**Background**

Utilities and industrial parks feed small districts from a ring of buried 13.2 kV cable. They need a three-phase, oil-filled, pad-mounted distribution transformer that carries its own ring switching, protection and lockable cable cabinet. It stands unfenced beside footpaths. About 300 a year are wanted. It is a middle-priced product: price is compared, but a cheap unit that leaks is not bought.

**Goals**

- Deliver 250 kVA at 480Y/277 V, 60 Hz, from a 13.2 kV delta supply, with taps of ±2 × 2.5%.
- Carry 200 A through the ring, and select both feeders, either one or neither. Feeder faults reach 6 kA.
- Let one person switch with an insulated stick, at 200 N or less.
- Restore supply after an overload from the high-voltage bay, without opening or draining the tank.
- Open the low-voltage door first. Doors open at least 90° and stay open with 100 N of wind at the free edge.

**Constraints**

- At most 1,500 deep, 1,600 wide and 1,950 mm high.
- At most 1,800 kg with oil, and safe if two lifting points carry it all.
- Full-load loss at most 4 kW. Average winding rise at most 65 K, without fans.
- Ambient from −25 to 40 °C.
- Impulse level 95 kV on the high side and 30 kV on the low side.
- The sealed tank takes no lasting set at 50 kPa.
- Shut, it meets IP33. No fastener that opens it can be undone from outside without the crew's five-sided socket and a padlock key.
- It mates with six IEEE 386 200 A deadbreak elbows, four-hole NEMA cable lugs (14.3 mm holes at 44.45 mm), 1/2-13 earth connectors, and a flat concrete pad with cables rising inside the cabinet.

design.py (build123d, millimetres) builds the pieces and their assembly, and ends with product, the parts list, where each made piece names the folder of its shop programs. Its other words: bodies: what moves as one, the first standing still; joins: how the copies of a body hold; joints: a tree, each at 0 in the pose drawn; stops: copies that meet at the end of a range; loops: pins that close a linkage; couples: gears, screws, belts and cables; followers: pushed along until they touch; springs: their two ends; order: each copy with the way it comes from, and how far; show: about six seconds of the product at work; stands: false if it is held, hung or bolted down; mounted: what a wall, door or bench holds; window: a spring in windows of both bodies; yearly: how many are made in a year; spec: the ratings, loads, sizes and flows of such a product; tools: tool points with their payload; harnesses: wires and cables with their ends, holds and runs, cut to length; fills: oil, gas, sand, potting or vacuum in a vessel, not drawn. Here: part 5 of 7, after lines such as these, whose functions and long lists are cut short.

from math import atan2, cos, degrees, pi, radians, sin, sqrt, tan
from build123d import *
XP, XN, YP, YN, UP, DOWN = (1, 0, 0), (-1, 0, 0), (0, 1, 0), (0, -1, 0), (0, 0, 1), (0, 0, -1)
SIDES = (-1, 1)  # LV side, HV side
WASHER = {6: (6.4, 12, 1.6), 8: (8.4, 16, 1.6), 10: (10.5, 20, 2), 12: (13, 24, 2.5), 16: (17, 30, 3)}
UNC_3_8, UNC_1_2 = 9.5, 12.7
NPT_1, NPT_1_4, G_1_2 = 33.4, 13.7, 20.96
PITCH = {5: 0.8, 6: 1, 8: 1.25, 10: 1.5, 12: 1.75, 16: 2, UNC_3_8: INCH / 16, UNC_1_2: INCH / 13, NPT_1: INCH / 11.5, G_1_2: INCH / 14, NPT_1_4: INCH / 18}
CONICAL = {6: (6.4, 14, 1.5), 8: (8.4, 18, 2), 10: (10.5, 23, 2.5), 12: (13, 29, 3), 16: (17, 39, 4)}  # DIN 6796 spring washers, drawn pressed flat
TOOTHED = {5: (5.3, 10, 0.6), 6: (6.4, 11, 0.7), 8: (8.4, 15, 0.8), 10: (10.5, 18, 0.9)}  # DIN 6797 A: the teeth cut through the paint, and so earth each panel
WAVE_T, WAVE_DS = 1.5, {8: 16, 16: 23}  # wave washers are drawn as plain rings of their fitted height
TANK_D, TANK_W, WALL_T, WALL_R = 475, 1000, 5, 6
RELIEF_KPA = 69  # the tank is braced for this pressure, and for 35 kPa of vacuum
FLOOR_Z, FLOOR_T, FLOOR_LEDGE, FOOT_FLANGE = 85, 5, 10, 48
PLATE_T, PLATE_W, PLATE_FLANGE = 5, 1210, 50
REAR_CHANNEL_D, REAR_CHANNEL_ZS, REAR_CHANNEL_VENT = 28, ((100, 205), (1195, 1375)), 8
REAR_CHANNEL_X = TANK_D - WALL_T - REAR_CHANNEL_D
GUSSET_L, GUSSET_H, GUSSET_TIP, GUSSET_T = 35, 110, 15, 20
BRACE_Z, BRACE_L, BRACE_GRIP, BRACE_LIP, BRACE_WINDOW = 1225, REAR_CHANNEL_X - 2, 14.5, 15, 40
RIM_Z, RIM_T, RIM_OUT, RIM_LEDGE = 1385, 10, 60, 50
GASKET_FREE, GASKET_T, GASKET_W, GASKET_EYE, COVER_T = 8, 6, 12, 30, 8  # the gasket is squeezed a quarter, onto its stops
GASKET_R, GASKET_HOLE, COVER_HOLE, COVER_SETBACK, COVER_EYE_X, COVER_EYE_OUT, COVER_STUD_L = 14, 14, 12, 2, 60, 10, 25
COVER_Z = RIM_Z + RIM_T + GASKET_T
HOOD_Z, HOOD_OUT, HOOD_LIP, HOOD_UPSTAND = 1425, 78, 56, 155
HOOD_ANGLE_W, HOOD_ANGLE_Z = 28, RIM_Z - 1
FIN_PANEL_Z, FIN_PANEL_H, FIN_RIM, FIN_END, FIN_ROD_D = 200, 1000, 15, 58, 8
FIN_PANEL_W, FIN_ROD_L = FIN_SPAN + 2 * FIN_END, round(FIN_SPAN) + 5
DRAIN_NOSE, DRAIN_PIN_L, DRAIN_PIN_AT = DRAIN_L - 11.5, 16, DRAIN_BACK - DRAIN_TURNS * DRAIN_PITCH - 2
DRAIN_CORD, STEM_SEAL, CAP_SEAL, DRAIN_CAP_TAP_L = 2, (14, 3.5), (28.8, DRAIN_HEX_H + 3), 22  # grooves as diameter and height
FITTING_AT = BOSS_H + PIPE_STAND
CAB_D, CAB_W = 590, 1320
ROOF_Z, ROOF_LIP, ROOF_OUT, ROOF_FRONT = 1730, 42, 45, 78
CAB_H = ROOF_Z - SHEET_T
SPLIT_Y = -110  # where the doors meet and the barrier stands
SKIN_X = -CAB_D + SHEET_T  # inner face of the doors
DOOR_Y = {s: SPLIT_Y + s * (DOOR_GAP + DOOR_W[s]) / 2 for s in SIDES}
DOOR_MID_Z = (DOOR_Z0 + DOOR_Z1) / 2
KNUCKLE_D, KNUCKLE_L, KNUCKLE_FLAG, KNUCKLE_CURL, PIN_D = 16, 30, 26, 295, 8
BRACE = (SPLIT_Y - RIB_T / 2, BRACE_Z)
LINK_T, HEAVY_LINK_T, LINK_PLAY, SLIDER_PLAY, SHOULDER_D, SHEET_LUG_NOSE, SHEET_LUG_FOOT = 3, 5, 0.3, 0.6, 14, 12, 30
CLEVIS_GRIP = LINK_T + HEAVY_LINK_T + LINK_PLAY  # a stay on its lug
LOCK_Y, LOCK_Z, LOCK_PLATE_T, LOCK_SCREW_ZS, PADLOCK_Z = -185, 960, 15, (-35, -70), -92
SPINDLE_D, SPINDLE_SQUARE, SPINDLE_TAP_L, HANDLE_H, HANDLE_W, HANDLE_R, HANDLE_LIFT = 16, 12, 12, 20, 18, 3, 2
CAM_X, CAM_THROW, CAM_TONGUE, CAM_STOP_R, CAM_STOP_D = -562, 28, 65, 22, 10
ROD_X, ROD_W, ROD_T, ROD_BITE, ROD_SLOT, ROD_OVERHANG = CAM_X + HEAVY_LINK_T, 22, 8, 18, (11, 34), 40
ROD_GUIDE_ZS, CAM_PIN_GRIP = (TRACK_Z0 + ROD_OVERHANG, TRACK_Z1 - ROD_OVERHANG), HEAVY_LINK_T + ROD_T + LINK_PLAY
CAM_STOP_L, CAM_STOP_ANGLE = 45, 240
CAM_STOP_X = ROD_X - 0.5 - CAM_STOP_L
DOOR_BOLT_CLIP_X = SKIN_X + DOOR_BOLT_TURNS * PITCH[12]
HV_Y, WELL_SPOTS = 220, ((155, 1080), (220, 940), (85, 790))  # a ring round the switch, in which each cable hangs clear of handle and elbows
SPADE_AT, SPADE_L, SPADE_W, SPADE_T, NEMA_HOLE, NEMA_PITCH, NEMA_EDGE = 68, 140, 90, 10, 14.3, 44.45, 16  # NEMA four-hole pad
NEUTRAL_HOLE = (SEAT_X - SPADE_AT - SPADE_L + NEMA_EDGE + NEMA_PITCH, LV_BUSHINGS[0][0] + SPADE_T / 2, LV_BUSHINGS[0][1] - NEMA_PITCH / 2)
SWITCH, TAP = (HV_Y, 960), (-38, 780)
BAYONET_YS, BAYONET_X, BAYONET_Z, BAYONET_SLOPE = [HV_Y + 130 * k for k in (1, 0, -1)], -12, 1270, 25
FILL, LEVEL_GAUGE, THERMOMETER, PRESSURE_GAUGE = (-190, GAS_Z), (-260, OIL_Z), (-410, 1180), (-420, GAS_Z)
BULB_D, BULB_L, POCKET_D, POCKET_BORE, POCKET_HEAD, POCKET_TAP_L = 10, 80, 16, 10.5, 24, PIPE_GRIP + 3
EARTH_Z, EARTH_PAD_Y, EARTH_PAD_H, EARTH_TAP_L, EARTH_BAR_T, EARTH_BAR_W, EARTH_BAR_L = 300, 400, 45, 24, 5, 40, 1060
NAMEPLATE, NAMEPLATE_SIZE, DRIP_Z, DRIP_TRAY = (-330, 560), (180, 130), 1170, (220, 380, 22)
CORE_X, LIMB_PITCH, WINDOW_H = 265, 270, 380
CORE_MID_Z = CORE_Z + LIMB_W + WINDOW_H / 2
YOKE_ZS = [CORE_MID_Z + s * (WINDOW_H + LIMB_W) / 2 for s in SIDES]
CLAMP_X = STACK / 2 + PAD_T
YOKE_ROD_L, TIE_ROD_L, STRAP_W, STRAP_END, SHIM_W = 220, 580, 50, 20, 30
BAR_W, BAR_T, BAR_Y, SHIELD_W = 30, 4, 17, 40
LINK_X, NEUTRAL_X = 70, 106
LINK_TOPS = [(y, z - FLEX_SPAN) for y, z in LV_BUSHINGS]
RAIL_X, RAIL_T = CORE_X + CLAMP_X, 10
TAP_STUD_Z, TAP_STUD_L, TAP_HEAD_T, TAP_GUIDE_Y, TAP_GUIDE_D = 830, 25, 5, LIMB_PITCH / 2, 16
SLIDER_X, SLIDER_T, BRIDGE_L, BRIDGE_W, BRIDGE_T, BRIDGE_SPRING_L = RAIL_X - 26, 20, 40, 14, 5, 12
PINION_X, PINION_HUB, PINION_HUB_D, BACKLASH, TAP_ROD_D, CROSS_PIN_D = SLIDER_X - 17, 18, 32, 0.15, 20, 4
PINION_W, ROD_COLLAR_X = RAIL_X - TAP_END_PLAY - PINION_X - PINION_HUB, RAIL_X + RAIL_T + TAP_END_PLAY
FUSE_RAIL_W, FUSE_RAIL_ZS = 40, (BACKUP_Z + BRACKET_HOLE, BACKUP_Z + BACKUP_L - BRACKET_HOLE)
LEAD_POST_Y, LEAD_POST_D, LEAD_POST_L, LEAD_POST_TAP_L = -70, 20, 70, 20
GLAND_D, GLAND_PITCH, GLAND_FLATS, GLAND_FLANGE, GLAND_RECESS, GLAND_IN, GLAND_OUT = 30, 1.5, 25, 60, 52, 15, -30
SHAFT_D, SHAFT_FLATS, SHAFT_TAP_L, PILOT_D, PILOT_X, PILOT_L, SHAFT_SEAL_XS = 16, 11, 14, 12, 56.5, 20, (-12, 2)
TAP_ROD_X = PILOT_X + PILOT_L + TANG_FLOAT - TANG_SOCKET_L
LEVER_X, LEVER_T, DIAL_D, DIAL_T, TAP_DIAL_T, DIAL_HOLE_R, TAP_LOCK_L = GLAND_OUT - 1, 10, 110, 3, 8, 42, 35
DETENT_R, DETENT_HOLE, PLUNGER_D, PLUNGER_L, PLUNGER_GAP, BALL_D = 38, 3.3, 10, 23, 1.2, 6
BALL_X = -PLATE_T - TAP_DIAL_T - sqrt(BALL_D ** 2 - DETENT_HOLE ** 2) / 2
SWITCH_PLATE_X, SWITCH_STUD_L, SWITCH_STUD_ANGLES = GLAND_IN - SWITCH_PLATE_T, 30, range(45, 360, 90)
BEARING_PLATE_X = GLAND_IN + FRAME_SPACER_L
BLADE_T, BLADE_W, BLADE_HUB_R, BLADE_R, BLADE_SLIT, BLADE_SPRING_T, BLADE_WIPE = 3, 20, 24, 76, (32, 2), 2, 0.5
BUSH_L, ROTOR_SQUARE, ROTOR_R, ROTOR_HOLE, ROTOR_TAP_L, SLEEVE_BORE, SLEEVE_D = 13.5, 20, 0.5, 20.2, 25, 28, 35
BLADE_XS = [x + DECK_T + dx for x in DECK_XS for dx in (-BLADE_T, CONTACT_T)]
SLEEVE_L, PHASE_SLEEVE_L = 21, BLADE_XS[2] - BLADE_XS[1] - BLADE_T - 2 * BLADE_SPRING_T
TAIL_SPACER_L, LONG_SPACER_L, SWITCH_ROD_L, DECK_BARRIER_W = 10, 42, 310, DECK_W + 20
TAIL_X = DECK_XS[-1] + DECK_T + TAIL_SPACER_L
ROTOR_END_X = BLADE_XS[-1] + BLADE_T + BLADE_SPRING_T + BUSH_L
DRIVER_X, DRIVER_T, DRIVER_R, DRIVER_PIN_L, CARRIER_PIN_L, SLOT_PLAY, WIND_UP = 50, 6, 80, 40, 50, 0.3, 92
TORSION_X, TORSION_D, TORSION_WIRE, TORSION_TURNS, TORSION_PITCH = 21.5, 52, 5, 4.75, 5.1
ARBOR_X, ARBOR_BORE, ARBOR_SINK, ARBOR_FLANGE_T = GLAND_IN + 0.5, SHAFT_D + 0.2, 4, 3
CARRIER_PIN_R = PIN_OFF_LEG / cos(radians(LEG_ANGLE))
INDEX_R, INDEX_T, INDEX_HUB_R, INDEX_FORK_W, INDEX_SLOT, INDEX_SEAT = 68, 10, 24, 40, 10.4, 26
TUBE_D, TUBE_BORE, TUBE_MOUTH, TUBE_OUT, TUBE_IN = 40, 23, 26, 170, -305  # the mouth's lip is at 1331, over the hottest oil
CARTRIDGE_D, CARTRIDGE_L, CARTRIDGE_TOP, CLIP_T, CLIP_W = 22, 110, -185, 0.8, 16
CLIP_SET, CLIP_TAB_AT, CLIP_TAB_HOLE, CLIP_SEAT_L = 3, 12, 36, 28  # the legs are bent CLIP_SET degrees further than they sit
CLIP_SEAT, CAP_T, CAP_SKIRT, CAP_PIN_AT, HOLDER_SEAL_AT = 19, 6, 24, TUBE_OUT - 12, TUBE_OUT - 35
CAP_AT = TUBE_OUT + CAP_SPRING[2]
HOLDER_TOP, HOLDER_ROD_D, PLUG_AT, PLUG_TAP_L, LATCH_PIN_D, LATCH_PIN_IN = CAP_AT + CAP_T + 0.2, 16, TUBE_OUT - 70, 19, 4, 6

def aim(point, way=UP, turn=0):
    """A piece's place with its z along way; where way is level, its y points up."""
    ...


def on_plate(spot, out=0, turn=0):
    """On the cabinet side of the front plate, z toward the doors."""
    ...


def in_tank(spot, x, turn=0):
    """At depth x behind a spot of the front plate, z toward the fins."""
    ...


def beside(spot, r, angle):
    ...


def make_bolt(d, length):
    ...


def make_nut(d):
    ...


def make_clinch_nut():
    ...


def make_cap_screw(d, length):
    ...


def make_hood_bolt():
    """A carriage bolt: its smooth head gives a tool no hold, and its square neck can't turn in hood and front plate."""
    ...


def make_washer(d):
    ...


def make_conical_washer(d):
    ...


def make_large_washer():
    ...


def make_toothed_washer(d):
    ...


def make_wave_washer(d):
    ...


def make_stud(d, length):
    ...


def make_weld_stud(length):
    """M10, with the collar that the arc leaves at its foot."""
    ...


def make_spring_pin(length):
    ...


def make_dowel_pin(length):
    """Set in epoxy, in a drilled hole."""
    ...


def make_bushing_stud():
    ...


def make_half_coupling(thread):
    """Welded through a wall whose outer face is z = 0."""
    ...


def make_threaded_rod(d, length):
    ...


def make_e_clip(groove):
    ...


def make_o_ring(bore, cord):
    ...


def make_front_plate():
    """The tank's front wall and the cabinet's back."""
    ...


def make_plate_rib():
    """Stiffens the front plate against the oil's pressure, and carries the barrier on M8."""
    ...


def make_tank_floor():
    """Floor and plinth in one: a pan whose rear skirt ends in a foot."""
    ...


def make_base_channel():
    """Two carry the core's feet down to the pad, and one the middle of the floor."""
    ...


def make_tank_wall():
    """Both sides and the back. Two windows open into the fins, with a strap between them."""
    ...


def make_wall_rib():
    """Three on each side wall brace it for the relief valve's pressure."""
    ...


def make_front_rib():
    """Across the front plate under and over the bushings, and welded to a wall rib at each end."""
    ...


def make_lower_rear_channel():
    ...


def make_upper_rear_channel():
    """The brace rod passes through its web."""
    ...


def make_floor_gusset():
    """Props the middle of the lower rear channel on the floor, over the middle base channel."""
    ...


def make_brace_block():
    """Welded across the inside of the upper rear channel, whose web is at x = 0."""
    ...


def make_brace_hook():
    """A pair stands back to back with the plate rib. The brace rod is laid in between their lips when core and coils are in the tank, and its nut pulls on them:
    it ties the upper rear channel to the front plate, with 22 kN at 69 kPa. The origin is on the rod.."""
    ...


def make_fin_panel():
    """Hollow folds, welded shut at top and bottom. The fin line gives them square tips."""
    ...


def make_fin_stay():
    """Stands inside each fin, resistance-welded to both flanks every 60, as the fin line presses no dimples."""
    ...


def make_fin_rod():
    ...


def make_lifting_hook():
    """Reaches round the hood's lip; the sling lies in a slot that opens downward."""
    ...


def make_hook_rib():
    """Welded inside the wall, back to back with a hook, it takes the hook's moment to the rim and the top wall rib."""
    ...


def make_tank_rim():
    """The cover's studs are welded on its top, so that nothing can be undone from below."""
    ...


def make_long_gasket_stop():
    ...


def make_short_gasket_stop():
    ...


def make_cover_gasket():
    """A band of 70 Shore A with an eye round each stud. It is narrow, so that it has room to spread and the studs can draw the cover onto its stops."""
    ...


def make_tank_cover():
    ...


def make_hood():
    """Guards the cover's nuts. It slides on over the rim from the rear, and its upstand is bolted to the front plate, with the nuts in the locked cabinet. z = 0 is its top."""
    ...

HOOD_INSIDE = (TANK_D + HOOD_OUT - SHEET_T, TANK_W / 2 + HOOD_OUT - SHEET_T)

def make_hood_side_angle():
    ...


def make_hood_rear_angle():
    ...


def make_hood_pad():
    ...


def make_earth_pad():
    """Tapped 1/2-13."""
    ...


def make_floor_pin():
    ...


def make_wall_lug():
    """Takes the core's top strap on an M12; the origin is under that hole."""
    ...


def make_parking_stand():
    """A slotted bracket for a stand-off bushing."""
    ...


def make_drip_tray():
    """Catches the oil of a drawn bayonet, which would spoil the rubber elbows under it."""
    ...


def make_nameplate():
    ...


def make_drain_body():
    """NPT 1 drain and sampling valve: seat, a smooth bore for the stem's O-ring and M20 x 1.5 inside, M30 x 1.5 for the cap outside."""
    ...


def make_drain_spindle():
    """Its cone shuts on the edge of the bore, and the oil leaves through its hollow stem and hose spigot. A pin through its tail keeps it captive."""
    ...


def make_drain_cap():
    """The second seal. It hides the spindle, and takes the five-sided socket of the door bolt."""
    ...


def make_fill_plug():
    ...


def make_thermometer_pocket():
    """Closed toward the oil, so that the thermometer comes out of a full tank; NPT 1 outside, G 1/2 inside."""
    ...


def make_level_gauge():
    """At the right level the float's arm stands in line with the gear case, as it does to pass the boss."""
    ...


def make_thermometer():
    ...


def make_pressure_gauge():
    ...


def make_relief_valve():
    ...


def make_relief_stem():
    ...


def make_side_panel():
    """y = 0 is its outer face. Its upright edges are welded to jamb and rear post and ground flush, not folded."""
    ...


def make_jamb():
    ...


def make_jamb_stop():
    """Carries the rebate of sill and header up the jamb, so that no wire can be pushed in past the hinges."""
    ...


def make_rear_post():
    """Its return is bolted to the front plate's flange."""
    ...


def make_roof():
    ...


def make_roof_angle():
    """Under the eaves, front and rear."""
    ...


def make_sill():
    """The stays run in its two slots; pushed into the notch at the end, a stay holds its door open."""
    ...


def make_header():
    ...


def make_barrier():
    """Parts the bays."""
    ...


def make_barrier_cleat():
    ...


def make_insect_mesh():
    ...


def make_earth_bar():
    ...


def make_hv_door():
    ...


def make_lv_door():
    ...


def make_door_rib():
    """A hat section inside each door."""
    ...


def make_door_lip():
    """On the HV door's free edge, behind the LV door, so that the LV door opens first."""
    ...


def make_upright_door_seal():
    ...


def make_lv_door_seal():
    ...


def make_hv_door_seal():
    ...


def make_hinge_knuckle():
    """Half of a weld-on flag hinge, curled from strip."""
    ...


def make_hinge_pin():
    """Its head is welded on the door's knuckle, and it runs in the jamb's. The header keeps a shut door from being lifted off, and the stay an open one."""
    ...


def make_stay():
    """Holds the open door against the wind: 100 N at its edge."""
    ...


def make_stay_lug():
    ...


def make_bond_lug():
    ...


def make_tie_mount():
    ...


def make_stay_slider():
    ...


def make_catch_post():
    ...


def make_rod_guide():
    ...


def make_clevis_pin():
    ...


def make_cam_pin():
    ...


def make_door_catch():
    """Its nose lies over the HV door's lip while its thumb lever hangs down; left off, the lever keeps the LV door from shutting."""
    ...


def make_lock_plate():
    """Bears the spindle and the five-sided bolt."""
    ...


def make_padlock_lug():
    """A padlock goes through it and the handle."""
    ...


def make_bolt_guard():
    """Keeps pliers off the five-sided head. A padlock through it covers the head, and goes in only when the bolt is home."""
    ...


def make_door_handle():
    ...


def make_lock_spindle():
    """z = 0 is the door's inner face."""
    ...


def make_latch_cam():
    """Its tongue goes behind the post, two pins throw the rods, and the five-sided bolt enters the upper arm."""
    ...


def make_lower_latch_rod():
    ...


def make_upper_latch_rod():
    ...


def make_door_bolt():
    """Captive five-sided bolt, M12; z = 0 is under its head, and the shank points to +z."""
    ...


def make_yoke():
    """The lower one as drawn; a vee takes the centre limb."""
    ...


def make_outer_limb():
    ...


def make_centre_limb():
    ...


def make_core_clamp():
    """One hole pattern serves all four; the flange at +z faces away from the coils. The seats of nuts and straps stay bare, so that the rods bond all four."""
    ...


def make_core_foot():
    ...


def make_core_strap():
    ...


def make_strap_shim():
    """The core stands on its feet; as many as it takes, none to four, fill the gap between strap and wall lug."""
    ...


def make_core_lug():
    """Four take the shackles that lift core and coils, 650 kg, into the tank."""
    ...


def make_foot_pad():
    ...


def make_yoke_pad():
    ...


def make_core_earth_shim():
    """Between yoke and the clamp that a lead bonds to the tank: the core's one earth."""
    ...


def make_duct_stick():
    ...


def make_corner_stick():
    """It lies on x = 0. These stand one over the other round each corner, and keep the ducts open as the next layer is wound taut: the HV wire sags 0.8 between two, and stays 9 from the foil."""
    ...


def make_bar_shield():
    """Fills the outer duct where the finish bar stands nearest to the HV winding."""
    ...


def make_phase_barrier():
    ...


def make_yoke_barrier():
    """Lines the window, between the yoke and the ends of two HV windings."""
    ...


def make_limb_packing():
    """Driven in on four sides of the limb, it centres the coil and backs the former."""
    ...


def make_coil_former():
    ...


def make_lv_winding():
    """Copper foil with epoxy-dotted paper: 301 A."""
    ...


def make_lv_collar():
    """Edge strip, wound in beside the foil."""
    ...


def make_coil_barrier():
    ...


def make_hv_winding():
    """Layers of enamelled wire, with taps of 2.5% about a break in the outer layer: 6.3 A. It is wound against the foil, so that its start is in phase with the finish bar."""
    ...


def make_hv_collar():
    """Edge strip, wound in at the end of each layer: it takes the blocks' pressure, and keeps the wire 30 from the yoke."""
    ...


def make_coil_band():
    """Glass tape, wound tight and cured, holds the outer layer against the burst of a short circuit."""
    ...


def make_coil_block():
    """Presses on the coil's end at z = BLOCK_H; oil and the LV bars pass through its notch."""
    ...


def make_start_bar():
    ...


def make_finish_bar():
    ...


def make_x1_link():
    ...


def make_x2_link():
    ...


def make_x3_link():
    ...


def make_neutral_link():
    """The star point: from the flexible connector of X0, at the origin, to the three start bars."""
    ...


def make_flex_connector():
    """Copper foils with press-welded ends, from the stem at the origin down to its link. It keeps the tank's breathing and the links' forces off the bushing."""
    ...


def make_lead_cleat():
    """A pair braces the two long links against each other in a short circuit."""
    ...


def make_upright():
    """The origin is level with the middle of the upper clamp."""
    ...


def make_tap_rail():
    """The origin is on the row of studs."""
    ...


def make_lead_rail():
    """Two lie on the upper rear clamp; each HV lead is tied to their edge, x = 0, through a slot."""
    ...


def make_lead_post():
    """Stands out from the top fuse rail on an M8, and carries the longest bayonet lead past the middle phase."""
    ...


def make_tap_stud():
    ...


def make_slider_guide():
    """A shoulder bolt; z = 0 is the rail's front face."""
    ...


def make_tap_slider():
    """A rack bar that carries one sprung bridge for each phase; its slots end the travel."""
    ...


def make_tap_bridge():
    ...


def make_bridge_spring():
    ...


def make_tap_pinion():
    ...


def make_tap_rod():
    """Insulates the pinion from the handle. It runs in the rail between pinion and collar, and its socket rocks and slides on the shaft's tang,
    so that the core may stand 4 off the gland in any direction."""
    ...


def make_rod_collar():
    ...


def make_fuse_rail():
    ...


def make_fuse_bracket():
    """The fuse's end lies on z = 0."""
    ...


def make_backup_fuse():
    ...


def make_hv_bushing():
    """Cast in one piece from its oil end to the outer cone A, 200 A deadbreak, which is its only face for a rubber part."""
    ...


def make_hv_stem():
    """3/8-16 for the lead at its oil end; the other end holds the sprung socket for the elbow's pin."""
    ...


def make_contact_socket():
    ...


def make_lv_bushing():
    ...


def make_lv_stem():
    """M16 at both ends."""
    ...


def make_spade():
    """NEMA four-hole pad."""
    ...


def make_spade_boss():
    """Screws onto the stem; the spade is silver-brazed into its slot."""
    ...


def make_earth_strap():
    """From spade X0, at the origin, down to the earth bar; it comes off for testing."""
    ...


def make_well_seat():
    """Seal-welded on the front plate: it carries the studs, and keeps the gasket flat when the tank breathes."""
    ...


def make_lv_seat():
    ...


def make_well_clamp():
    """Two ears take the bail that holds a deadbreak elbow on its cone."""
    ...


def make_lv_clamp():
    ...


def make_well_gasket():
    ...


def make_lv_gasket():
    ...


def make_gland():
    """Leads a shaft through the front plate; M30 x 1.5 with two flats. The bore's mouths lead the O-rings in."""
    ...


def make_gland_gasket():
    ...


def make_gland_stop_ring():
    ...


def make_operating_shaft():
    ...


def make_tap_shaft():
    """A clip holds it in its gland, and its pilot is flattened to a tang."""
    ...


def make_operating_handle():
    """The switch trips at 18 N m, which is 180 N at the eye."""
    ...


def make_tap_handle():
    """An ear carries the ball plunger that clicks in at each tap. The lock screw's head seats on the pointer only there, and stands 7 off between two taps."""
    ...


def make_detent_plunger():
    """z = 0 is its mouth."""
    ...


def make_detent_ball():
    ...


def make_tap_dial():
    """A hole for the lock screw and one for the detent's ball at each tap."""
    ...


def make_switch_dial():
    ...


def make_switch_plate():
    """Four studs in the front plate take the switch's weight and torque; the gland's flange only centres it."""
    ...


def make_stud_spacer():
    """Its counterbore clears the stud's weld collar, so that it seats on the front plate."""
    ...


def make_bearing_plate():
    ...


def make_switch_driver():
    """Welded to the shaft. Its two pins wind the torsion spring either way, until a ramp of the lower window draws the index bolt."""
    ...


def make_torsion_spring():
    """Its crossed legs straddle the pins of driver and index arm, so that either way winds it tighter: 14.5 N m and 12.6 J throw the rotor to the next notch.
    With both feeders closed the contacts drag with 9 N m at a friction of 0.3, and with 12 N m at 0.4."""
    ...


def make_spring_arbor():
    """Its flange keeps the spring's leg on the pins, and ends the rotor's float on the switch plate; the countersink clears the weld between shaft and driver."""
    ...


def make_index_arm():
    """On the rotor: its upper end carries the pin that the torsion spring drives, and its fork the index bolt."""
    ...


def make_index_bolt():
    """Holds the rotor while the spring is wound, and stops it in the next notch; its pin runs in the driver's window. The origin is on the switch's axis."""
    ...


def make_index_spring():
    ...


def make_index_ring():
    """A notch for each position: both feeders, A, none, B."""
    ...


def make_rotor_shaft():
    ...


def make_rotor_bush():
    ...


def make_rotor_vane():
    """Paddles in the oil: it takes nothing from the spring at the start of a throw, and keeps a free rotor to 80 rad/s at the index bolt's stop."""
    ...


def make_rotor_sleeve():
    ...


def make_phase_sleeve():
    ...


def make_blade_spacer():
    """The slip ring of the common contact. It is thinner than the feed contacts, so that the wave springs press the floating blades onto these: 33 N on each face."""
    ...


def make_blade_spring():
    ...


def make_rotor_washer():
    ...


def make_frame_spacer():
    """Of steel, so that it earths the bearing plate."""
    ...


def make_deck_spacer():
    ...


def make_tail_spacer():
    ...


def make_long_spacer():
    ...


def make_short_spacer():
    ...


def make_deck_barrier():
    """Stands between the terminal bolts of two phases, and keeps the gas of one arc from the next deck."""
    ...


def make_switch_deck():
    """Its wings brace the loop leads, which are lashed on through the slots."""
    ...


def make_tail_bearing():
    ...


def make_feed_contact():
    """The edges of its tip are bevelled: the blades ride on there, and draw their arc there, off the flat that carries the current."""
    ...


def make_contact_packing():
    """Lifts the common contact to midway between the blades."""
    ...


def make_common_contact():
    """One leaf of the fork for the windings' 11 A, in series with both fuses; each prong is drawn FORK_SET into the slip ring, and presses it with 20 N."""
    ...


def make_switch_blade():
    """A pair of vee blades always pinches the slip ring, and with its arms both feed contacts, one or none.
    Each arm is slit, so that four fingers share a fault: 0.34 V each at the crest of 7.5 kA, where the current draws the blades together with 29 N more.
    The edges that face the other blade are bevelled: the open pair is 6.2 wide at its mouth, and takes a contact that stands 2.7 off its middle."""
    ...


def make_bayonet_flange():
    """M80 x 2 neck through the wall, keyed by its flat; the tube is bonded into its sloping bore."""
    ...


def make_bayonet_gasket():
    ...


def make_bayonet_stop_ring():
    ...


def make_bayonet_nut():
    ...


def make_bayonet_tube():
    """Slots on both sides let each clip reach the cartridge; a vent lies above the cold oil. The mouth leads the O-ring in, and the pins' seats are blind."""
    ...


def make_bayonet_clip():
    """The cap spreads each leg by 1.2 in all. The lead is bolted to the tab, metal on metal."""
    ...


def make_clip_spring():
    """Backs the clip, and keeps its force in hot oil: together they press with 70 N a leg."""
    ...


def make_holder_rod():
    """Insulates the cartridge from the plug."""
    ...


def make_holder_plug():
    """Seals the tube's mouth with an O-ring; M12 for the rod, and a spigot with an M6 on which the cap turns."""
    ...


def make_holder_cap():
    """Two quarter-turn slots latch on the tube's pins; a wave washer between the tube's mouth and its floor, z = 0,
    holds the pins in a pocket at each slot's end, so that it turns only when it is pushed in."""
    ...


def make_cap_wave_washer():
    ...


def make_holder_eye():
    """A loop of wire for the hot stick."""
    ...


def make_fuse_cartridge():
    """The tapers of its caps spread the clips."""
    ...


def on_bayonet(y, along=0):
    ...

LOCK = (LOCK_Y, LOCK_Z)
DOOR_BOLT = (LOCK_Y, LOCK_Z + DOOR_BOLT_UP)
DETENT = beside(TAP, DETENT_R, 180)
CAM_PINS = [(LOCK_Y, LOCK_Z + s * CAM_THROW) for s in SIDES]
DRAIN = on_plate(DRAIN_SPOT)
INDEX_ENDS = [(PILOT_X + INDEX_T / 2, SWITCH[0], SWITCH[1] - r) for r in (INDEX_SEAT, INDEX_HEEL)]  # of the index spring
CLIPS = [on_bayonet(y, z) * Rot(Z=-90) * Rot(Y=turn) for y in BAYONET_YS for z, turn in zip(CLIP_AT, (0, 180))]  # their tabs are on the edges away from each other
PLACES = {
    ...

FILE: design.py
    "Clip bolt": [clip * Pos(0, CLIP_TAB_HOLE, CLIP_TAB_AT + CLIP_T / 2) for clip in CLIPS],
    "Clip nut": [clip * aim((0, CLIP_TAB_HOLE, CLIP_TAB_AT - CLIP_T / 2), DOWN) for clip in CLIPS],
    "Latch pin": [on_bayonet(y, CAP_PIN_AT) * aim((s * (TUBE_D / 2 - LATCH_PIN_IN), 0, 0), (s, 0, 0)) for y in BAYONET_YS for s in SIDES],
    "Holder seal": [on_bayonet(y, HOLDER_SEAL_AT) for y in BAYONET_YS],
    "Cap wave washer": [on_bayonet(y, TUBE_OUT) for y in BAYONET_YS],
    "Holder cap": [on_bayonet(y, CAP_AT) for y in BAYONET_YS],
    "Holder eye": [on_bayonet(y, CAP_AT + CAP_T) for y in BAYONET_YS],
    "Cap washer": [on_bayonet(y, HOLDER_TOP) for y in BAYONET_YS],

    "Cap bolt": [on_bayonet(y, HOLDER_TOP + WASHER[6][2]) for y in BAYONET_YS],
    "Fuse cartridge": [on_bayonet(y, CARTRIDGE_TOP) for y in BAYONET_YS],
}
# These stand on a washer of that size: a plain one on laminate, a conical one where current passes, the core hums or a handle turns, a toothed one on paint.
ON_LAMINATE = {"Upright bolt": 10, "Lead rail bolt": 12, "Tap nut": 6, "Bracket nut": 8, "Contact screw": 8}
SPRUNG = {"Foot bolt": 12, "Strap bolt": 12, "Earth pad bolt": 12, "Earth bolt": 8, "Stud nut": 10, "Well nut": 10, "Fuse screw": 6, "Clip bolt": 6,
          "Upright nut": 10, "Lead rail nut": 12, "Contact nut": 8, "Clip screw": 6, "Cam screw": 6, "Handle screw": 6, "Cap bolt": 6}
ON_PAINT = {"Side bolt": 8, "Side nut": 8, "Rib bolt": 8, "Roof bolt": 6, "Cover nut": 10, "Hood nut": 6, "Lock screw": 5, "Bushing nut": 10, "Core bond screw": 6}
for fasteners, washers in ((ON_LAMINATE, WASHER), (SPRUNG, CONICAL), (ON_PAINT, TOOTHED)):
    for name, d in fasteners.items():
        PLACES[f"{name} washer"] = PLACES[name]
        PLACES[name] = [seat * Pos(Z=washers[d][2]) for seat in PLACES[name]]
PLACES["Terminal bolt"] = [washer * Pos(Z=CONICAL[10][2]) for washer in PLACES["Terminal bolt washer"]]
PLACES["Bond washer"] = [lug * Pos(Z=LINK_T) for lug in PLACES["Bond lug"]]
PLACES["Bond screw"] = [washer * Pos(Z=TOOTHED[6][2]) for washer in PLACES["Bond washer"]]
PLACES["Bond nut"] = [lug * aim((0, 0, 0), DOWN) for lug in PLACES["Bond lug"]]
PLACES["Clevis clip"] = [pin * Pos(Z=grip) for name, grip in (("Clevis pin", CLEVIS_GRIP), ("Cam pin", CAM_PIN_GRIP)) for pin in PLACES[name]]


def placed(name, piece):
    return [place * piece for place in PLACES[name]]


if __name__ == "__main__":
    assembly = Compound(children=[
        Pos() * make_tank_floor(),  # Tank floor-1
        *placed("Base channel", make_base_channel()),  # Base channel
        Pos() * make_front_plate(),  # Front plate-1
        Pos(Z=FLOOR_Z) * make_tank_wall(),  # Tank wall-1
        *placed("Wall rib", make_wall_rib()),  # Wall rib
        *placed("Front rib", make_front_rib()),  # Front rib
        Pos(TANK_D - WALL_T, 0, sum(REAR_CHANNEL_ZS[0]) / 2) * make_lower_rear_channel(),  # Lower rear channel-1
        Pos(TANK_D - WALL_T, 0, sum(REAR_CHANNEL_ZS[1]) / 2) * make_upper_rear_channel(),  # Upper rear channel-1
        aim((REAR_CHANNEL_X, GUSSET_T / 2, FLOOR_Z), YN) * make_floor_gusset(),  # Floor gusset-1
        aim((REAR_CHANNEL_X + WALL_T, *BRACE), YN) * make_brace_block(),  # Brace block-1
        *placed("Brace hook", make_brace_hook()),  # Brace hook
        in_tank(BRACE, REAR_CHANNEL_X + WALL_T + BRACE_GRIP) * make_threaded_rod(12, BRACE_L),  # Brace rod-1
        *placed("Brace washer", make_washer(12)),  # Brace washer
        *placed("Brace nut", make_nut(12)),  # Brace nut
        Pos(TANK_D, FIN_PANEL_W / 2, FIN_PANEL_Z) * Rot(Z=-90) * make_fin_panel(),  # Fin panel-1
        *placed("Fin rod", make_fin_rod()),  # Fin rod
        *placed("Fin stay", make_fin_stay()),  # Fin stay
        *placed("Lifting hook", make_lifting_hook()),  # Lifting hook
        *placed("Hook rib", make_hook_rib()),  # Hook rib
        Pos(Z=RIM_Z) * make_tank_rim(),  # Tank rim-1
        *placed("Long gasket stop", make_long_gasket_stop()),  # Long gasket stop
        *placed("Short gasket stop", make_short_gasket_stop()),  # Short gasket stop
        *placed("Large boss", make_half_coupling(NPT_1)),  # Large boss
        *placed("Small boss", make_half_coupling(NPT_1_4)),  # Small boss
        *placed("Earth pad", make_earth_pad()),  # Earth pad
        *placed("Floor pin", make_floor_pin()),  # Floor pin
        *placed("Wall lug", make_wall_lug()),  # Wall lug
        *placed("Parking stand", make_parking_stand()),  # Parking stand
        Pos(-PLATE_T - DRIP_TRAY[0] / 2, HV_Y, DRIP_Z) * Rot(X=180) * make_drip_tray(),  # Drip tray-1
        on_plate(NAMEPLATE) * make_nameplate(),  # Nameplate-1
        *placed("Well seat", make_well_seat()),  # Well seat
        *placed("LV seat", make_lv_seat()),  # LV seat
        Pos(-PLATE_T, SPLIT_Y) * make_plate_rib(),  # Plate rib-1
        *placed("Cover stud", make_weld_stud(COVER_STUD_L)),  # Cover stud
        *placed("Bushing stud", make_bushing_stud()),  # Bushing stud
        *placed("Switch stud", make_weld_stud(SWITCH_STUD_L)),  # Switch stud
        *placed("Gland stop ring", make_gland_stop_ring()),  # Gland stop ring
        *placed("Bayonet stop ring", make_bayonet_stop_ring()),  # Bayonet stop ring
        Pos(Z=COVER_Z - (GASKET_T + GASKET_FREE) / 2) * make_cover_gasket(),  # Cover gasket-1
        Pos(Z=COVER_Z) * make_tank_cover(),  # Tank cover-1
        *placed("Cover nut washer", make_toothed_washer(10)),  # Cover nut washer
        *placed("Cover nut", make_nut(10)),  # Cover nut
        *placed("Hood pad", make_hood_pad()),  # Hood pad
        Pos(Z=HOOD_Z) * make_hood(),  # Hood-1
        *placed("Hood side angle", make_hood_side_angle()),  # Hood side angle
        Pos(HOOD_INSIDE[0], 0, HOOD_ANGLE_Z) * make_hood_rear_angle(),  # Hood rear angle-1
        *placed("Hood bolt", make_hood_bolt()),  # Hood bolt
        *placed("Hood nut washer", make_toothed_washer(6)),  # Hood nut washer
        *placed("Hood nut", make_nut(6)),  # Hood nut
        DRAIN * Pos(Z=FITTING_AT) * make_drain_body(),  # Drain body-1
        DRAIN * Pos(Z=FITTING_AT) * make_drain_spindle(),  # Drain spindle-1
        DRAIN * Pos(Z=FITTING_AT + STEM_SEAL[1]) * make_o_ring(STEM_SEAL[0], DRAIN_CORD),  # Stem seal-1
        DRAIN * aim((0, -DRAIN_PIN_L / 2, FITTING_AT + DRAIN_PIN_AT), YP) * make_spring_pin(DRAIN_PIN_L),  # Drain pin-1
        DRAIN * Pos(Z=FITTING_AT + CAP_SEAL[1]) * make_o_ring(CAP_SEAL[0], DRAIN_CORD),  # Drain cap seal-1
        DRAIN * Pos(Z=FITTING_AT) * make_drain_cap(),  # Drain cap-1
        on_plate(FILL, FITTING_AT) * make_fill_plug(),  # Fill plug-1
        on_plate(LEVEL_GAUGE, FITTING_AT) * make_level_gauge(),  # Level gauge-1
        on_plate(THERMOMETER, FITTING_AT) * make_thermometer_pocket(),  # Thermometer pocket-1
        on_plate(THERMOMETER, FITTING_AT + POCKET_HEAD) * make_thermometer(),  # Thermometer-1
        on_plate(PRESSURE_GAUGE, FITTING_AT) * make_pressure_gauge(),  # Pressure gauge-1
        *placed("Relief valve", make_relief_valve()),  # Relief valve
        *placed("Relief stem", make_relief_stem()),  # Relief stem
        *placed("Side panel", make_side_panel()),  # Side panel
        *placed("Jamb", make_jamb()),  # Jamb
        *placed("Jamb stop", make_jamb_stop()),  # Jamb stop
        *placed("Rear post", make_rear_post()),  # Rear post
        Pos(X=-CAB_D) * make_sill(),  # Sill-1
        Pos(-CAB_D, 0, CAB_H) * make_header(),  # Header-1
        Pos((ROOF_OUT - ROOF_FRONT - CAB_D) / 2, 0, ROOF_Z) * make_roof(),  # Roof-1
        *placed("Insect mesh", make_insect_mesh()),  # Insect mesh
        *placed("Side bolt washer", make_toothed_washer(8)),  # Side bolt washer
        *placed("Side bolt", make_bolt(8, 20)),  # Side bolt
        *placed("Side nut washer", make_toothed_washer(8)),  # Side nut washer
        *placed("Side nut", make_nut(8)),  # Side nut
        *placed("Roof angle", make_roof_angle()),  # Roof angle
        *placed("Roof nut", make_clinch_nut()),  # Roof nut
        *placed("Roof bolt washer", make_toothed_washer(6)),  # Roof bolt washer
        *placed("Roof bolt", make_bolt(6, 16)),  # Roof bolt
        Pos(Y=SPLIT_Y) * make_barrier(),  # Barrier-1
        *placed("Rib bolt washer", make_toothed_washer(8)),  # Rib bolt washer
        *placed("Rib bolt", make_bolt(8, 16)),  # Rib bolt
        *placed("Barrier cleat", make_barrier_cleat()),  # Barrier cleat
        *placed("Barrier bolt", make_bolt(8, 16)),  # Barrier bolt
        *placed("Barrier bolt nut", make_nut(8)),  # Barrier bolt nut
        on_plate((0, EARTH_Z), EARTH_PAD_H) * make_earth_bar(),  # Earth bar-1
        *placed("Earth pad bolt washer", make_conical_washer(12)),  # Earth pad bolt washer
        *placed("Earth pad bolt", make_bolt(UNC_1_2, 25)),  # Earth pad bolt
        *placed("Earth bolt washer", make_conical_washer(8)),  # Earth bolt washer
        *placed("Earth bolt", make_bolt(8, 20)),  # Earth bolt
        *placed("Earth nut", make_nut(8)),  # Earth nut
        aim((-CAB_D, DOOR_Y[-1], DOOR_MID_Z), XN) * make_lv_door(),  # LV door-1
        aim((-CAB_D, DOOR_Y[1], DOOR_MID_Z), XN) * make_hv_door(),  # HV door-1
        *placed("Door rib", make_door_rib()),  # Door rib
        Pos(SKIN_X, SPLIT_Y, DOOR_MID_Z) * make_door_lip(),  # Door lip-1
        *placed("Upright door seal", make_upright_door_seal()),  # Upright door seal
        *placed("LV door seal", make_lv_door_seal()),  # LV door seal
        *placed("HV door seal", make_hv_door_seal()),  # HV door seal
        *placed("Hinge knuckle", make_hinge_knuckle()),  # Hinge knuckle
        *placed("Hinge washer", make_washer(8)),  # Hinge washer
        *placed("Hinge pin", make_hinge_pin()),  # Hinge pin
        *placed("Stay lug", make_stay_lug()),  # Stay lug
        *placed("Stay", make_stay()),  # Stay
        *placed("Stay slider", make_stay_slider()),  # Stay slider
        *placed("Slider clip", make_e_clip(6)),  # Slider clip
        *placed("Clevis pin", make_clevis_pin()),  # Clevis pin
        *placed("Cam pin", make_cam_pin()),  # Cam pin
        *placed("Clevis clip", make_e_clip(6)),  # Clevis clip
        aim((-CAB_D, *LOCK), XN) * make_lock_plate(),  # Lock plate-1
        aim((-CAB_D - LOCK_PLATE_T, *LOCK), XN) * Pos(HANDLE_W / 2 + 1, PADLOCK_Z) * make_padlock_lug(),  # Padlock lug-1
        aim((-CAB_D - LOCK_PLATE_T, *DOOR_BOLT), XN) * make_bolt_guard(),  # Bolt guard-1
        *placed("Lock screw washer", make_toothed_washer(5)),  # Lock screw washer
        *placed("Lock screw", make_cap_screw(5, 10)),  # Lock screw
        aim((-CAB_D - LOCK_PLATE_T, *LOCK), XN) * make_door_handle(),  # Door handle-1
        in_tank(LOCK, SKIN_X) * make_lock_spindle(),  # Lock spindle-1
        in_tank(LOCK, SKIN_X) * make_wave_washer(SPINDLE_D),  # Spindle washer-1
        in_tank(LOCK, SKIN_X + WAVE_T) * make_e_clip(12),  # Spindle clip-1
        in_tank(LOCK, CAM_X) * make_latch_cam(),  # Latch cam-1
        in_tank(LOCK, ROD_X) * make_large_washer(),  # Cam washer-1
        *placed("Cam screw washer", make_conical_washer(6)),  # Cam screw washer
        *placed("Cam screw", make_bolt(6, 12)),  # Cam screw
        in_tank(beside(LOCK, CAM_STOP_R, CAM_STOP_ANGLE), CAM_STOP_X) * make_stud(CAM_STOP_D, CAM_STOP_L),  # Cam stop-1
        in_tank(CAM_PINS[0], ROD_X, -90) * make_lower_latch_rod(),  # Lower latch rod-1
        in_tank(CAM_PINS[1], ROD_X, 90) * make_upper_latch_rod(),  # Upper latch rod-1
        *placed("Rod guide", make_rod_guide()),  # Rod guide
        *placed("Guide clip", make_e_clip(6)),  # Guide clip
        in_tank(DOOR_BOLT, -CAB_D - LOCK_PLATE_T) * make_door_bolt(),  # Door bolt-1
        in_tank(DOOR_BOLT, DOOR_BOLT_CLIP_X) * make_e_clip(9),  # Bolt clip-1
        *placed("Bond lug", make_bond_lug()),  # Bond lug
        *placed("Bond washer", make_toothed_washer(6)),  # Bond washer
        *placed("Bond screw", make_bolt(6, 12)),  # Bond screw
        *placed("Bond nut", make_nut(6)),  # Bond nut
        *placed("Tie mount", make_tie_mount()),  # Tie mount
        *placed("Catch post", make_catch_post()),  # Catch post
        *placed("Door catch", make_door_catch()),  # Door catch
        *placed("Catch washer", make_wave_washer(8)),  # Catch washer
        *placed("Catch clip", make_e_clip(6)),  # Catch clip
        *placed("Core foot", make_core_foot()),  # Core foot
        *placed("Foot pad", make_foot_pad()),  # Foot pad
        *placed("Foot bolt washer", make_conical_washer(12)),  # Foot bolt washer
        *placed("Foot bolt", make_bolt(12, 25)),  # Foot bolt
        *placed("Yoke", make_yoke()),  # Yoke
        *placed("Outer limb", make_outer_limb()),  # Outer limb
        Pos(CORE_X, 0, CORE_MID_Z) * make_centre_limb(),  # Centre limb-1
        *placed("Core clamp", make_core_clamp()),  # Core clamp
        *placed("Yoke pad", make_yoke_pad()),  # Yoke pad
        in_tank((0, YOKE_ZS[1]), CORE_X - CLAMP_X) * make_core_earth_shim(),  # Core earth shim-1
        *placed("Yoke rod", make_threaded_rod(12, YOKE_ROD_L)),  # Yoke rod
        *placed("Yoke washer", make_conical_washer(12)),  # Yoke washer
        *placed("Yoke nut", make_nut(12)),  # Yoke nut
        *placed("Tie rod", make_threaded_rod(12, TIE_ROD_L)),  # Tie rod
        *placed("Tie washer", make_conical_washer(12)),  # Tie washer
        *placed("Tie nut", make_nut(12)),  # Tie nut
        *placed("Core strap", make_core_strap()),  # Core strap
        *placed("Core lug", make_core_lug()),  # Core lug
        *placed("Strap bolt washer", make_conical_washer(12)),  # Strap bolt washer
        *placed("Strap bolt", make_bolt(12, 30)),  # Strap bolt
        *placed("Strap shim", make_strap_shim()),  # Strap shim
        *placed("Core bond screw washer", make_toothed_washer(6)),  # Core bond screw washer
        *placed("Core bond screw", make_bolt(6, 12)),  # Core bond screw
        *placed("Coil block", make_coil_block()),  # Coil block
        *placed("Coil former", make_coil_former()),  # Coil former
        *placed("LV winding", make_lv_winding()),  # LV winding
        *placed("Coil barrier", make_coil_barrier()),  # Coil barrier
        *placed("HV winding", make_hv_winding()),  # HV winding
        *placed("LV collar", make_lv_collar()),  # LV collar
        *placed("HV collar", make_hv_collar()),  # HV collar
        *placed("Coil band", make_coil_band()),  # Coil band
        *placed("Limb packing", make_limb_packing()),  # Limb packing
        *placed("Yoke barrier", make_yoke_barrier()),  # Yoke barrier
        *placed("Duct stick", make_duct_stick()),  # Duct stick
        *placed("Corner stick", make_corner_stick()),  # Corner stick
        *placed("Bar shield", make_bar_shield()),  # Bar shield
        *placed("Phase barrier", make_phase_barrier()),  # Phase barrier
        *placed("Start bar", make_start_bar()),  # Start bar
        *placed("Finish bar", make_finish_bar()),  # Finish bar
        in_tank(LINK_TOPS[0], NEUTRAL_X) * make_neutral_link(),  # Neutral link-1
        in_tank(LINK_TOPS[1], LINK_X) * make_x1_link(),  # X1 link-1
        in_tank(LINK_TOPS[2], LINK_X) * make_x2_link(),  # X2 link-1
        in_tank(LINK_TOPS[3], LINK_X) * make_x3_link(),  # X3 link-1
        *placed("Link bolt", make_bolt(10, 25)),  # Link bolt
        *placed("Link washer", make_conical_washer(10)),  # Link washer
        *placed("Link nut", make_nut(10)),  # Link nut
        *placed("Lead cleat", make_lead_cleat()),  # Lead cleat
        *placed("Cleat bolt", make_bolt(6, 35)),  # Cleat bolt
        *placed("Cleat nut", make_nut(6)),  # Cleat nut
        *placed("Upright", make_upright()),  # Upright
        *placed("Upright bolt washer", make_washer(10)),  # Upright bolt washer
        *placed("Upright bolt", make_bolt(10, 40)),  # Upright bolt
        *placed("Upright nut washer", make_conical_washer(10)),  # Upright nut washer
        *placed("Upright nut", make_nut(10)),  # Upright nut
        in_tank((0, TAP_STUD_Z), RAIL_X) * make_tap_rail(),  # Tap rail-1
        *placed("Rail bolt", make_bolt(8, 40)),  # Rail bolt
        *placed("Rail nut", make_nut(8)),  # Rail nut
        *placed("Lead rail", make_lead_rail()),  # Lead rail
        *placed("Lead rail bolt washer", make_washer(12)),  # Lead rail bolt washer
        *placed("Lead rail bolt", make_bolt(12, 35)),  # Lead rail bolt
        *placed("Lead rail nut washer", make_conical_washer(12)),  # Lead rail nut washer
        *placed("Lead rail nut", make_nut(12)),  # Lead rail nut
        *placed("Tap stud", make_tap_stud()),  # Tap stud
        *placed("Tap nut washer", make_washer(6)),  # Tap nut washer
        *placed("Tap nut", make_nut(6)),  # Tap nut
        *placed("Tap lug nut", make_nut(6)),  # Tap lug nut
        in_tank((0, TAP_STUD_Z), SLIDER_X) * make_tap_slider(),  # Tap slider-1
        *placed("Slider guide", make_slider_guide()),  # Slider guide
        *placed("Guide nut", make_nut(8)),  # Guide nut
        *placed("Tap bridge", make_tap_bridge()),  # Tap bridge
        *placed("Bridge spring", make_bridge_spring()),  # Bridge spring
        in_tank(TAP, PINION_X) * make_tap_pinion(),  # Tap pinion-1
        in_tank(TAP, TAP_ROD_X) * make_tap_rod(),  # Tap rod-1
        Pos(PINION_X + PINION_HUB / 2, TAP[0], TAP[1] - PINION_HUB_D / 2) * make_dowel_pin(PINION_HUB_D),  # Pinion pin-1
        in_tank(TAP, ROD_COLLAR_X) * make_rod_collar(),  # Rod collar-1
        *placed("Fuse rail", make_fuse_rail()),  # Fuse rail
        aim((RAIL_X, LEAD_POST_Y, FUSE_RAIL_ZS[1]), XN) * make_lead_post(),  # Lead post-1
        in_tank((LEAD_POST_Y, FUSE_RAIL_ZS[1]), RAIL_X + RAIL_T) * make_bolt(8, 25),  # Post bolt-1
        *placed("Fuse bracket", make_fuse_bracket()),  # Fuse bracket
        *placed("Bracket bolt", make_bolt(8, 35)),  # Bracket bolt
        *placed("Bracket nut washer", make_washer(8)),  # Bracket nut washer
        *placed("Bracket nut", make_nut(8)),  # Bracket nut
        *placed("Delta lug nut", make_nut(8)),  # Delta lug nut
        *placed("Backup fuse", make_backup_fuse()),  # Backup fuse
        *placed("Fuse screw washer", make_conical_washer(6)),  # Fuse screw washer
        *placed("Fuse screw", make_bolt(6, 16)),  # Fuse screw
        *placed("Well gasket", make_well_gasket()),  # Well gasket
        *placed("HV bushing", make_hv_bushing()),  # HV bushing
        *placed("HV stem", make_hv_stem()),  # HV stem
        *placed("Well clamp", make_well_clamp()),  # Well clamp
        *placed("Contact socket", make_contact_socket()),  # Contact socket
        *placed("Well nut washer", make_conical_washer(10)),  # Well nut washer
        *placed("Well nut", make_nut(UNC_3_8)),  # Well nut
        *placed("LV gasket", make_lv_gasket()),  # LV gasket
        *placed("LV bushing", make_lv_bushing()),  # LV bushing
        *placed("LV stem", make_lv_stem()),  # LV stem
        *placed("LV clamp", make_lv_clamp()),  # LV clamp
        *placed("Bushing nut washer", make_toothed_washer(10)),  # Bushing nut washer
        *placed("Bushing nut", make_nut(UNC_3_8)),  # Bushing nut
        *placed("Flex connector", make_flex_connector()),  # Flex connector
        *placed("Flex bolt", make_bolt(10, 25)),  # Flex bolt
        *placed("Flex washer", make_conical_washer(10)),  # Flex washer
        *placed("Flex nut", make_nut(10)),  # Flex nut
        *placed("Stem washer", make_conical_washer(16)),  # Stem washer
        *placed("Stem nut", make_nut(16)),  # Stem nut
        *placed("Spade boss", make_spade_boss()),  # Spade boss
        *placed("Spade", make_spade()),  # Spade
        Pos(*NEUTRAL_HOLE) * make_earth_strap(),  # Earth strap-1
        aim(NEUTRAL_HOLE, YP) * Pos(Z=BAR_T) * make_bolt(12, 30),  # Neutral bolt-1
        aim(NEUTRAL_HOLE, YN) * Pos(Z=SPADE_T) * make_conical_washer(12),  # Neutral washer-1
        aim(NEUTRAL_HOLE, YN) * Pos(Z=SPADE_T + CONICAL[12][2]) * make_nut(12),  # Neutral nut-1
        *placed("Gland", make_gland()),  # Gland
        *placed("Gland gasket", make_gland_gasket()),  # Gland gasket
        *placed("Gland nut", make_nut(30)),  # Gland nut
        in_tank(SWITCH, 0) * make_operating_shaft(),  # Operating shaft-1
        in_tank(TAP, 0) * make_tap_shaft(),  # Tap shaft-1
        *placed("Shaft seal", make_o_ring(12, 2.5)),  # Shaft seal
        in_tank(TAP, GLAND_IN + 0.2, -90) * make_e_clip(12),  # Shaft clip-1
        on_plate(SWITCH) * make_switch_dial(),  # Switch dial-1
        on_plate(TAP) * make_tap_dial(),  # Tap dial-1
        aim((LEVER_X, *SWITCH), XN) * make_operating_handle(),  # Operating handle-1
        aim((LEVER_X, *TAP), XN) * make_tap_handle(),  # Tap handle-1
        on_plate(DETENT, TAP_DIAL_T + PLUNGER_GAP) * make_detent_plunger(),  # Detent plunger-1
        Pos(BALL_X, *DETENT) * make_detent_ball(),  # Detent ball-1
        *placed("Handle washer", make_large_washer()),  # Handle washer
        *placed("Handle screw washer", make_conical_washer(6)),  # Handle screw washer
        *placed("Handle screw", make_bolt(6, 12)),  # Handle screw
        aim((LEVER_X - LEVER_T, *beside(TAP, DIAL_HOLE_R, 90)), XN) * make_cap_screw(8, TAP_LOCK_L),  # Tap lock screw-1
        in_tank(SWITCH, SWITCH_PLATE_X) * make_switch_plate(),  # Switch plate-1
        *placed("Stud spacer", make_stud_spacer()),  # Stud spacer
        *placed("Stud nut washer", make_conical_washer(10)),  # Stud nut washer
        *placed("Stud nut", make_nut(10)),  # Stud nut
        in_tank(SWITCH, BEARING_PLATE_X) * make_bearing_plate(),  # Bearing plate-1
        in_tank(SWITCH, DRIVER_X) * make_switch_driver(),  # Switch driver-1
        *placed("Driver pin", make_stud(PIN_D, DRIVER_PIN_L)),  # Driver pin
        in_tank(SWITCH, PILOT_X + INDEX_T - CARRIER_PIN_L) * Pos(Y=CARRIER_PIN_R) * make_stud(PIN_D, CARRIER_PIN_L),  # Carrier pin-1
        in_tank(SWITCH, ARBOR_X) * make_spring_arbor(),  # Spring arbor-1
        in_tank(SWITCH, TORSION_X) * make_torsion_spring(),  # Torsion spring-1

        in_tank(SWITCH, PILOT_X) * make_index_arm(),  # Index arm-1
        in_tank(SWITCH, PILOT_X) * make_index_bolt(),  # Index bolt-1
        aim(INDEX_ENDS[0], DOWN) * make_index_spring(),  # Index spring-1
        in_tank(SWITCH, BEARING_PLATE_X - INDEX_T) * make_index_ring(),  # Index ring-1
        *placed("Switch rod", make_threaded_rod(10, SWITCH_ROD_L)),  # Switch rod
        *placed("Switch nut", make_nut(10)),  # Switch nut
        *placed("Frame spacer", make_frame_spacer()),  # Frame spacer
        *placed("Deck spacer", make_deck_spacer()),  # Deck spacer
        *placed("Long spacer", make_long_spacer()),  # Long spacer
        *placed("Deck barrier", make_deck_barrier()),  # Deck barrier
        *placed("Short spacer", make_short_spacer()),  # Short spacer
        *placed("Tail spacer", make_tail_spacer()),  # Tail spacer
        *placed("Switch deck", make_switch_deck()),  # Switch deck
        in_tank(SWITCH, TAIL_X) * make_tail_bearing(),  # Tail bearing-1
        *placed("Feed contact", make_feed_contact()),  # Feed contact
        *placed("Contact packing", make_contact_packing()),  # Contact packing
        *placed("Common contact", make_common_contact()),  # Common contact
        *placed("Contact screw washer", make_washer(8)),  # Contact screw washer
        *placed("Contact screw", make_bolt(8, 25)),  # Contact screw
        *placed("Contact nut washer", make_conical_washer(8)),  # Contact nut washer
        *placed("Contact nut", make_nut(8)),  # Contact nut
        *placed("Terminal bolt washer", make_conical_washer(10)),  # Terminal bolt washer
        *placed("Terminal bolt", make_bolt(10, 30)),  # Terminal bolt
        *placed("Terminal nut", make_nut(10)),  # Terminal nut
        in_tank(SWITCH, PILOT_X) * make_rotor_shaft(),  # Rotor shaft-1
        *placed("Switch blade", make_switch_blade()),  # Switch blade
        *placed("Blade spacer", make_blade_spacer()),  # Blade spacer
        *placed("Blade spring", make_blade_spring()),  # Blade spring
        in_tank(SWITCH, BLADE_XS[0] - BLADE_SPRING_T - SLEEVE_L) * make_rotor_sleeve(),  # Rotor sleeve-1
        in_tank(SWITCH, PILOT_X + INDEX_T + BUSH_L) * make_rotor_vane(),  # Rotor vane-1
        *placed("Phase sleeve", make_phase_sleeve()),  # Phase sleeve
        *placed("Rotor bush", make_rotor_bush()),  # Rotor bush
        in_tank(SWITCH, ROTOR_END_X) * make_rotor_washer(),  # Rotor washer-1
        *placed("Rotor bolt", make_bolt(10, 25)),  # Rotor bolt
        *placed("Bayonet flange", make_bayonet_flange()),  # Bayonet flange
        *placed("Bayonet gasket", make_bayonet_gasket()),  # Bayonet gasket
        *placed("Bayonet nut", make_bayonet_nut()),  # Bayonet nut
        *placed("Bayonet tube", make_bayonet_tube()),  # Bayonet tube
        *placed("Bayonet clip", make_bayonet_clip()),  # Bayonet clip
        *placed("Clip spring", make_clip_spring()),  # Clip spring
        *placed("Clip screw washer", make_conical_washer(6)),  # Clip screw washer
        *placed("Clip screw", make_cap_screw(6, 10)),  # Clip screw
        *placed("Clip bolt washer", make_conical_washer(6)),  # Clip bolt washer
        *placed("Clip bolt", make_bolt(6, 12)),  # Clip bolt
        *placed("Clip nut", make_nut(6)),  # Clip nut
        *placed("Latch pin", make_stud(LATCH_PIN_D, 10)),  # Latch pin
        *placed("Holder rod", make_holder_rod()),  # Holder rod
        *placed("Holder plug", make_holder_plug()),  # Holder plug
        *placed("Holder seal", make_o_ring(18, 3)),  # Holder seal
        *placed("Cap wave washer", make_cap_wave_washer()),  # Cap wave washer
        *placed("Holder cap", make_holder_cap()),  # Holder cap
        *placed("Holder eye", make_holder_eye()),  # Holder eye
        *placed("Cap washer", make_large_washer()),  # Cap washer
        *placed("Cap bolt washer", make_conical_washer(6)),  # Cap bolt washer
        *placed("Cap bolt", make_bolt(6, 16)),  # Cap bolt
        *placed("Fuse cartridge", make_fuse_cartridge()),  # Fuse cartridge
    ])


# ---------------------------------------------------------------- the product

GREEN = "#466a4a paint"
RELIEF_VALVE = f"pressure relief valve {RELIEF_KPA} kPa with pull ring, NPT 1/4"
LARGE_WASHER = "large washer 6.4 x 18 x 1.6"
BALL_PLUNGER = "spring ball plunger M10 x 23 with locking patch, ball 6, 40 to 70 N"
PHASES = (1, 2, 3)
BAYS = {-1: "LV", 1: "HV"}


def made(material, finish, *names):
    return {name: {"folder": name.lower().replace(" ", "_"), "material": material, "finish": finish} for name in names}


def thread(male, d, start, end, at=(0, 0), pitch=None):
    return {"male": male, "d": d, "pitch": pitch or PITCH[d], "from": [*at, start], "to": [*at, end]}
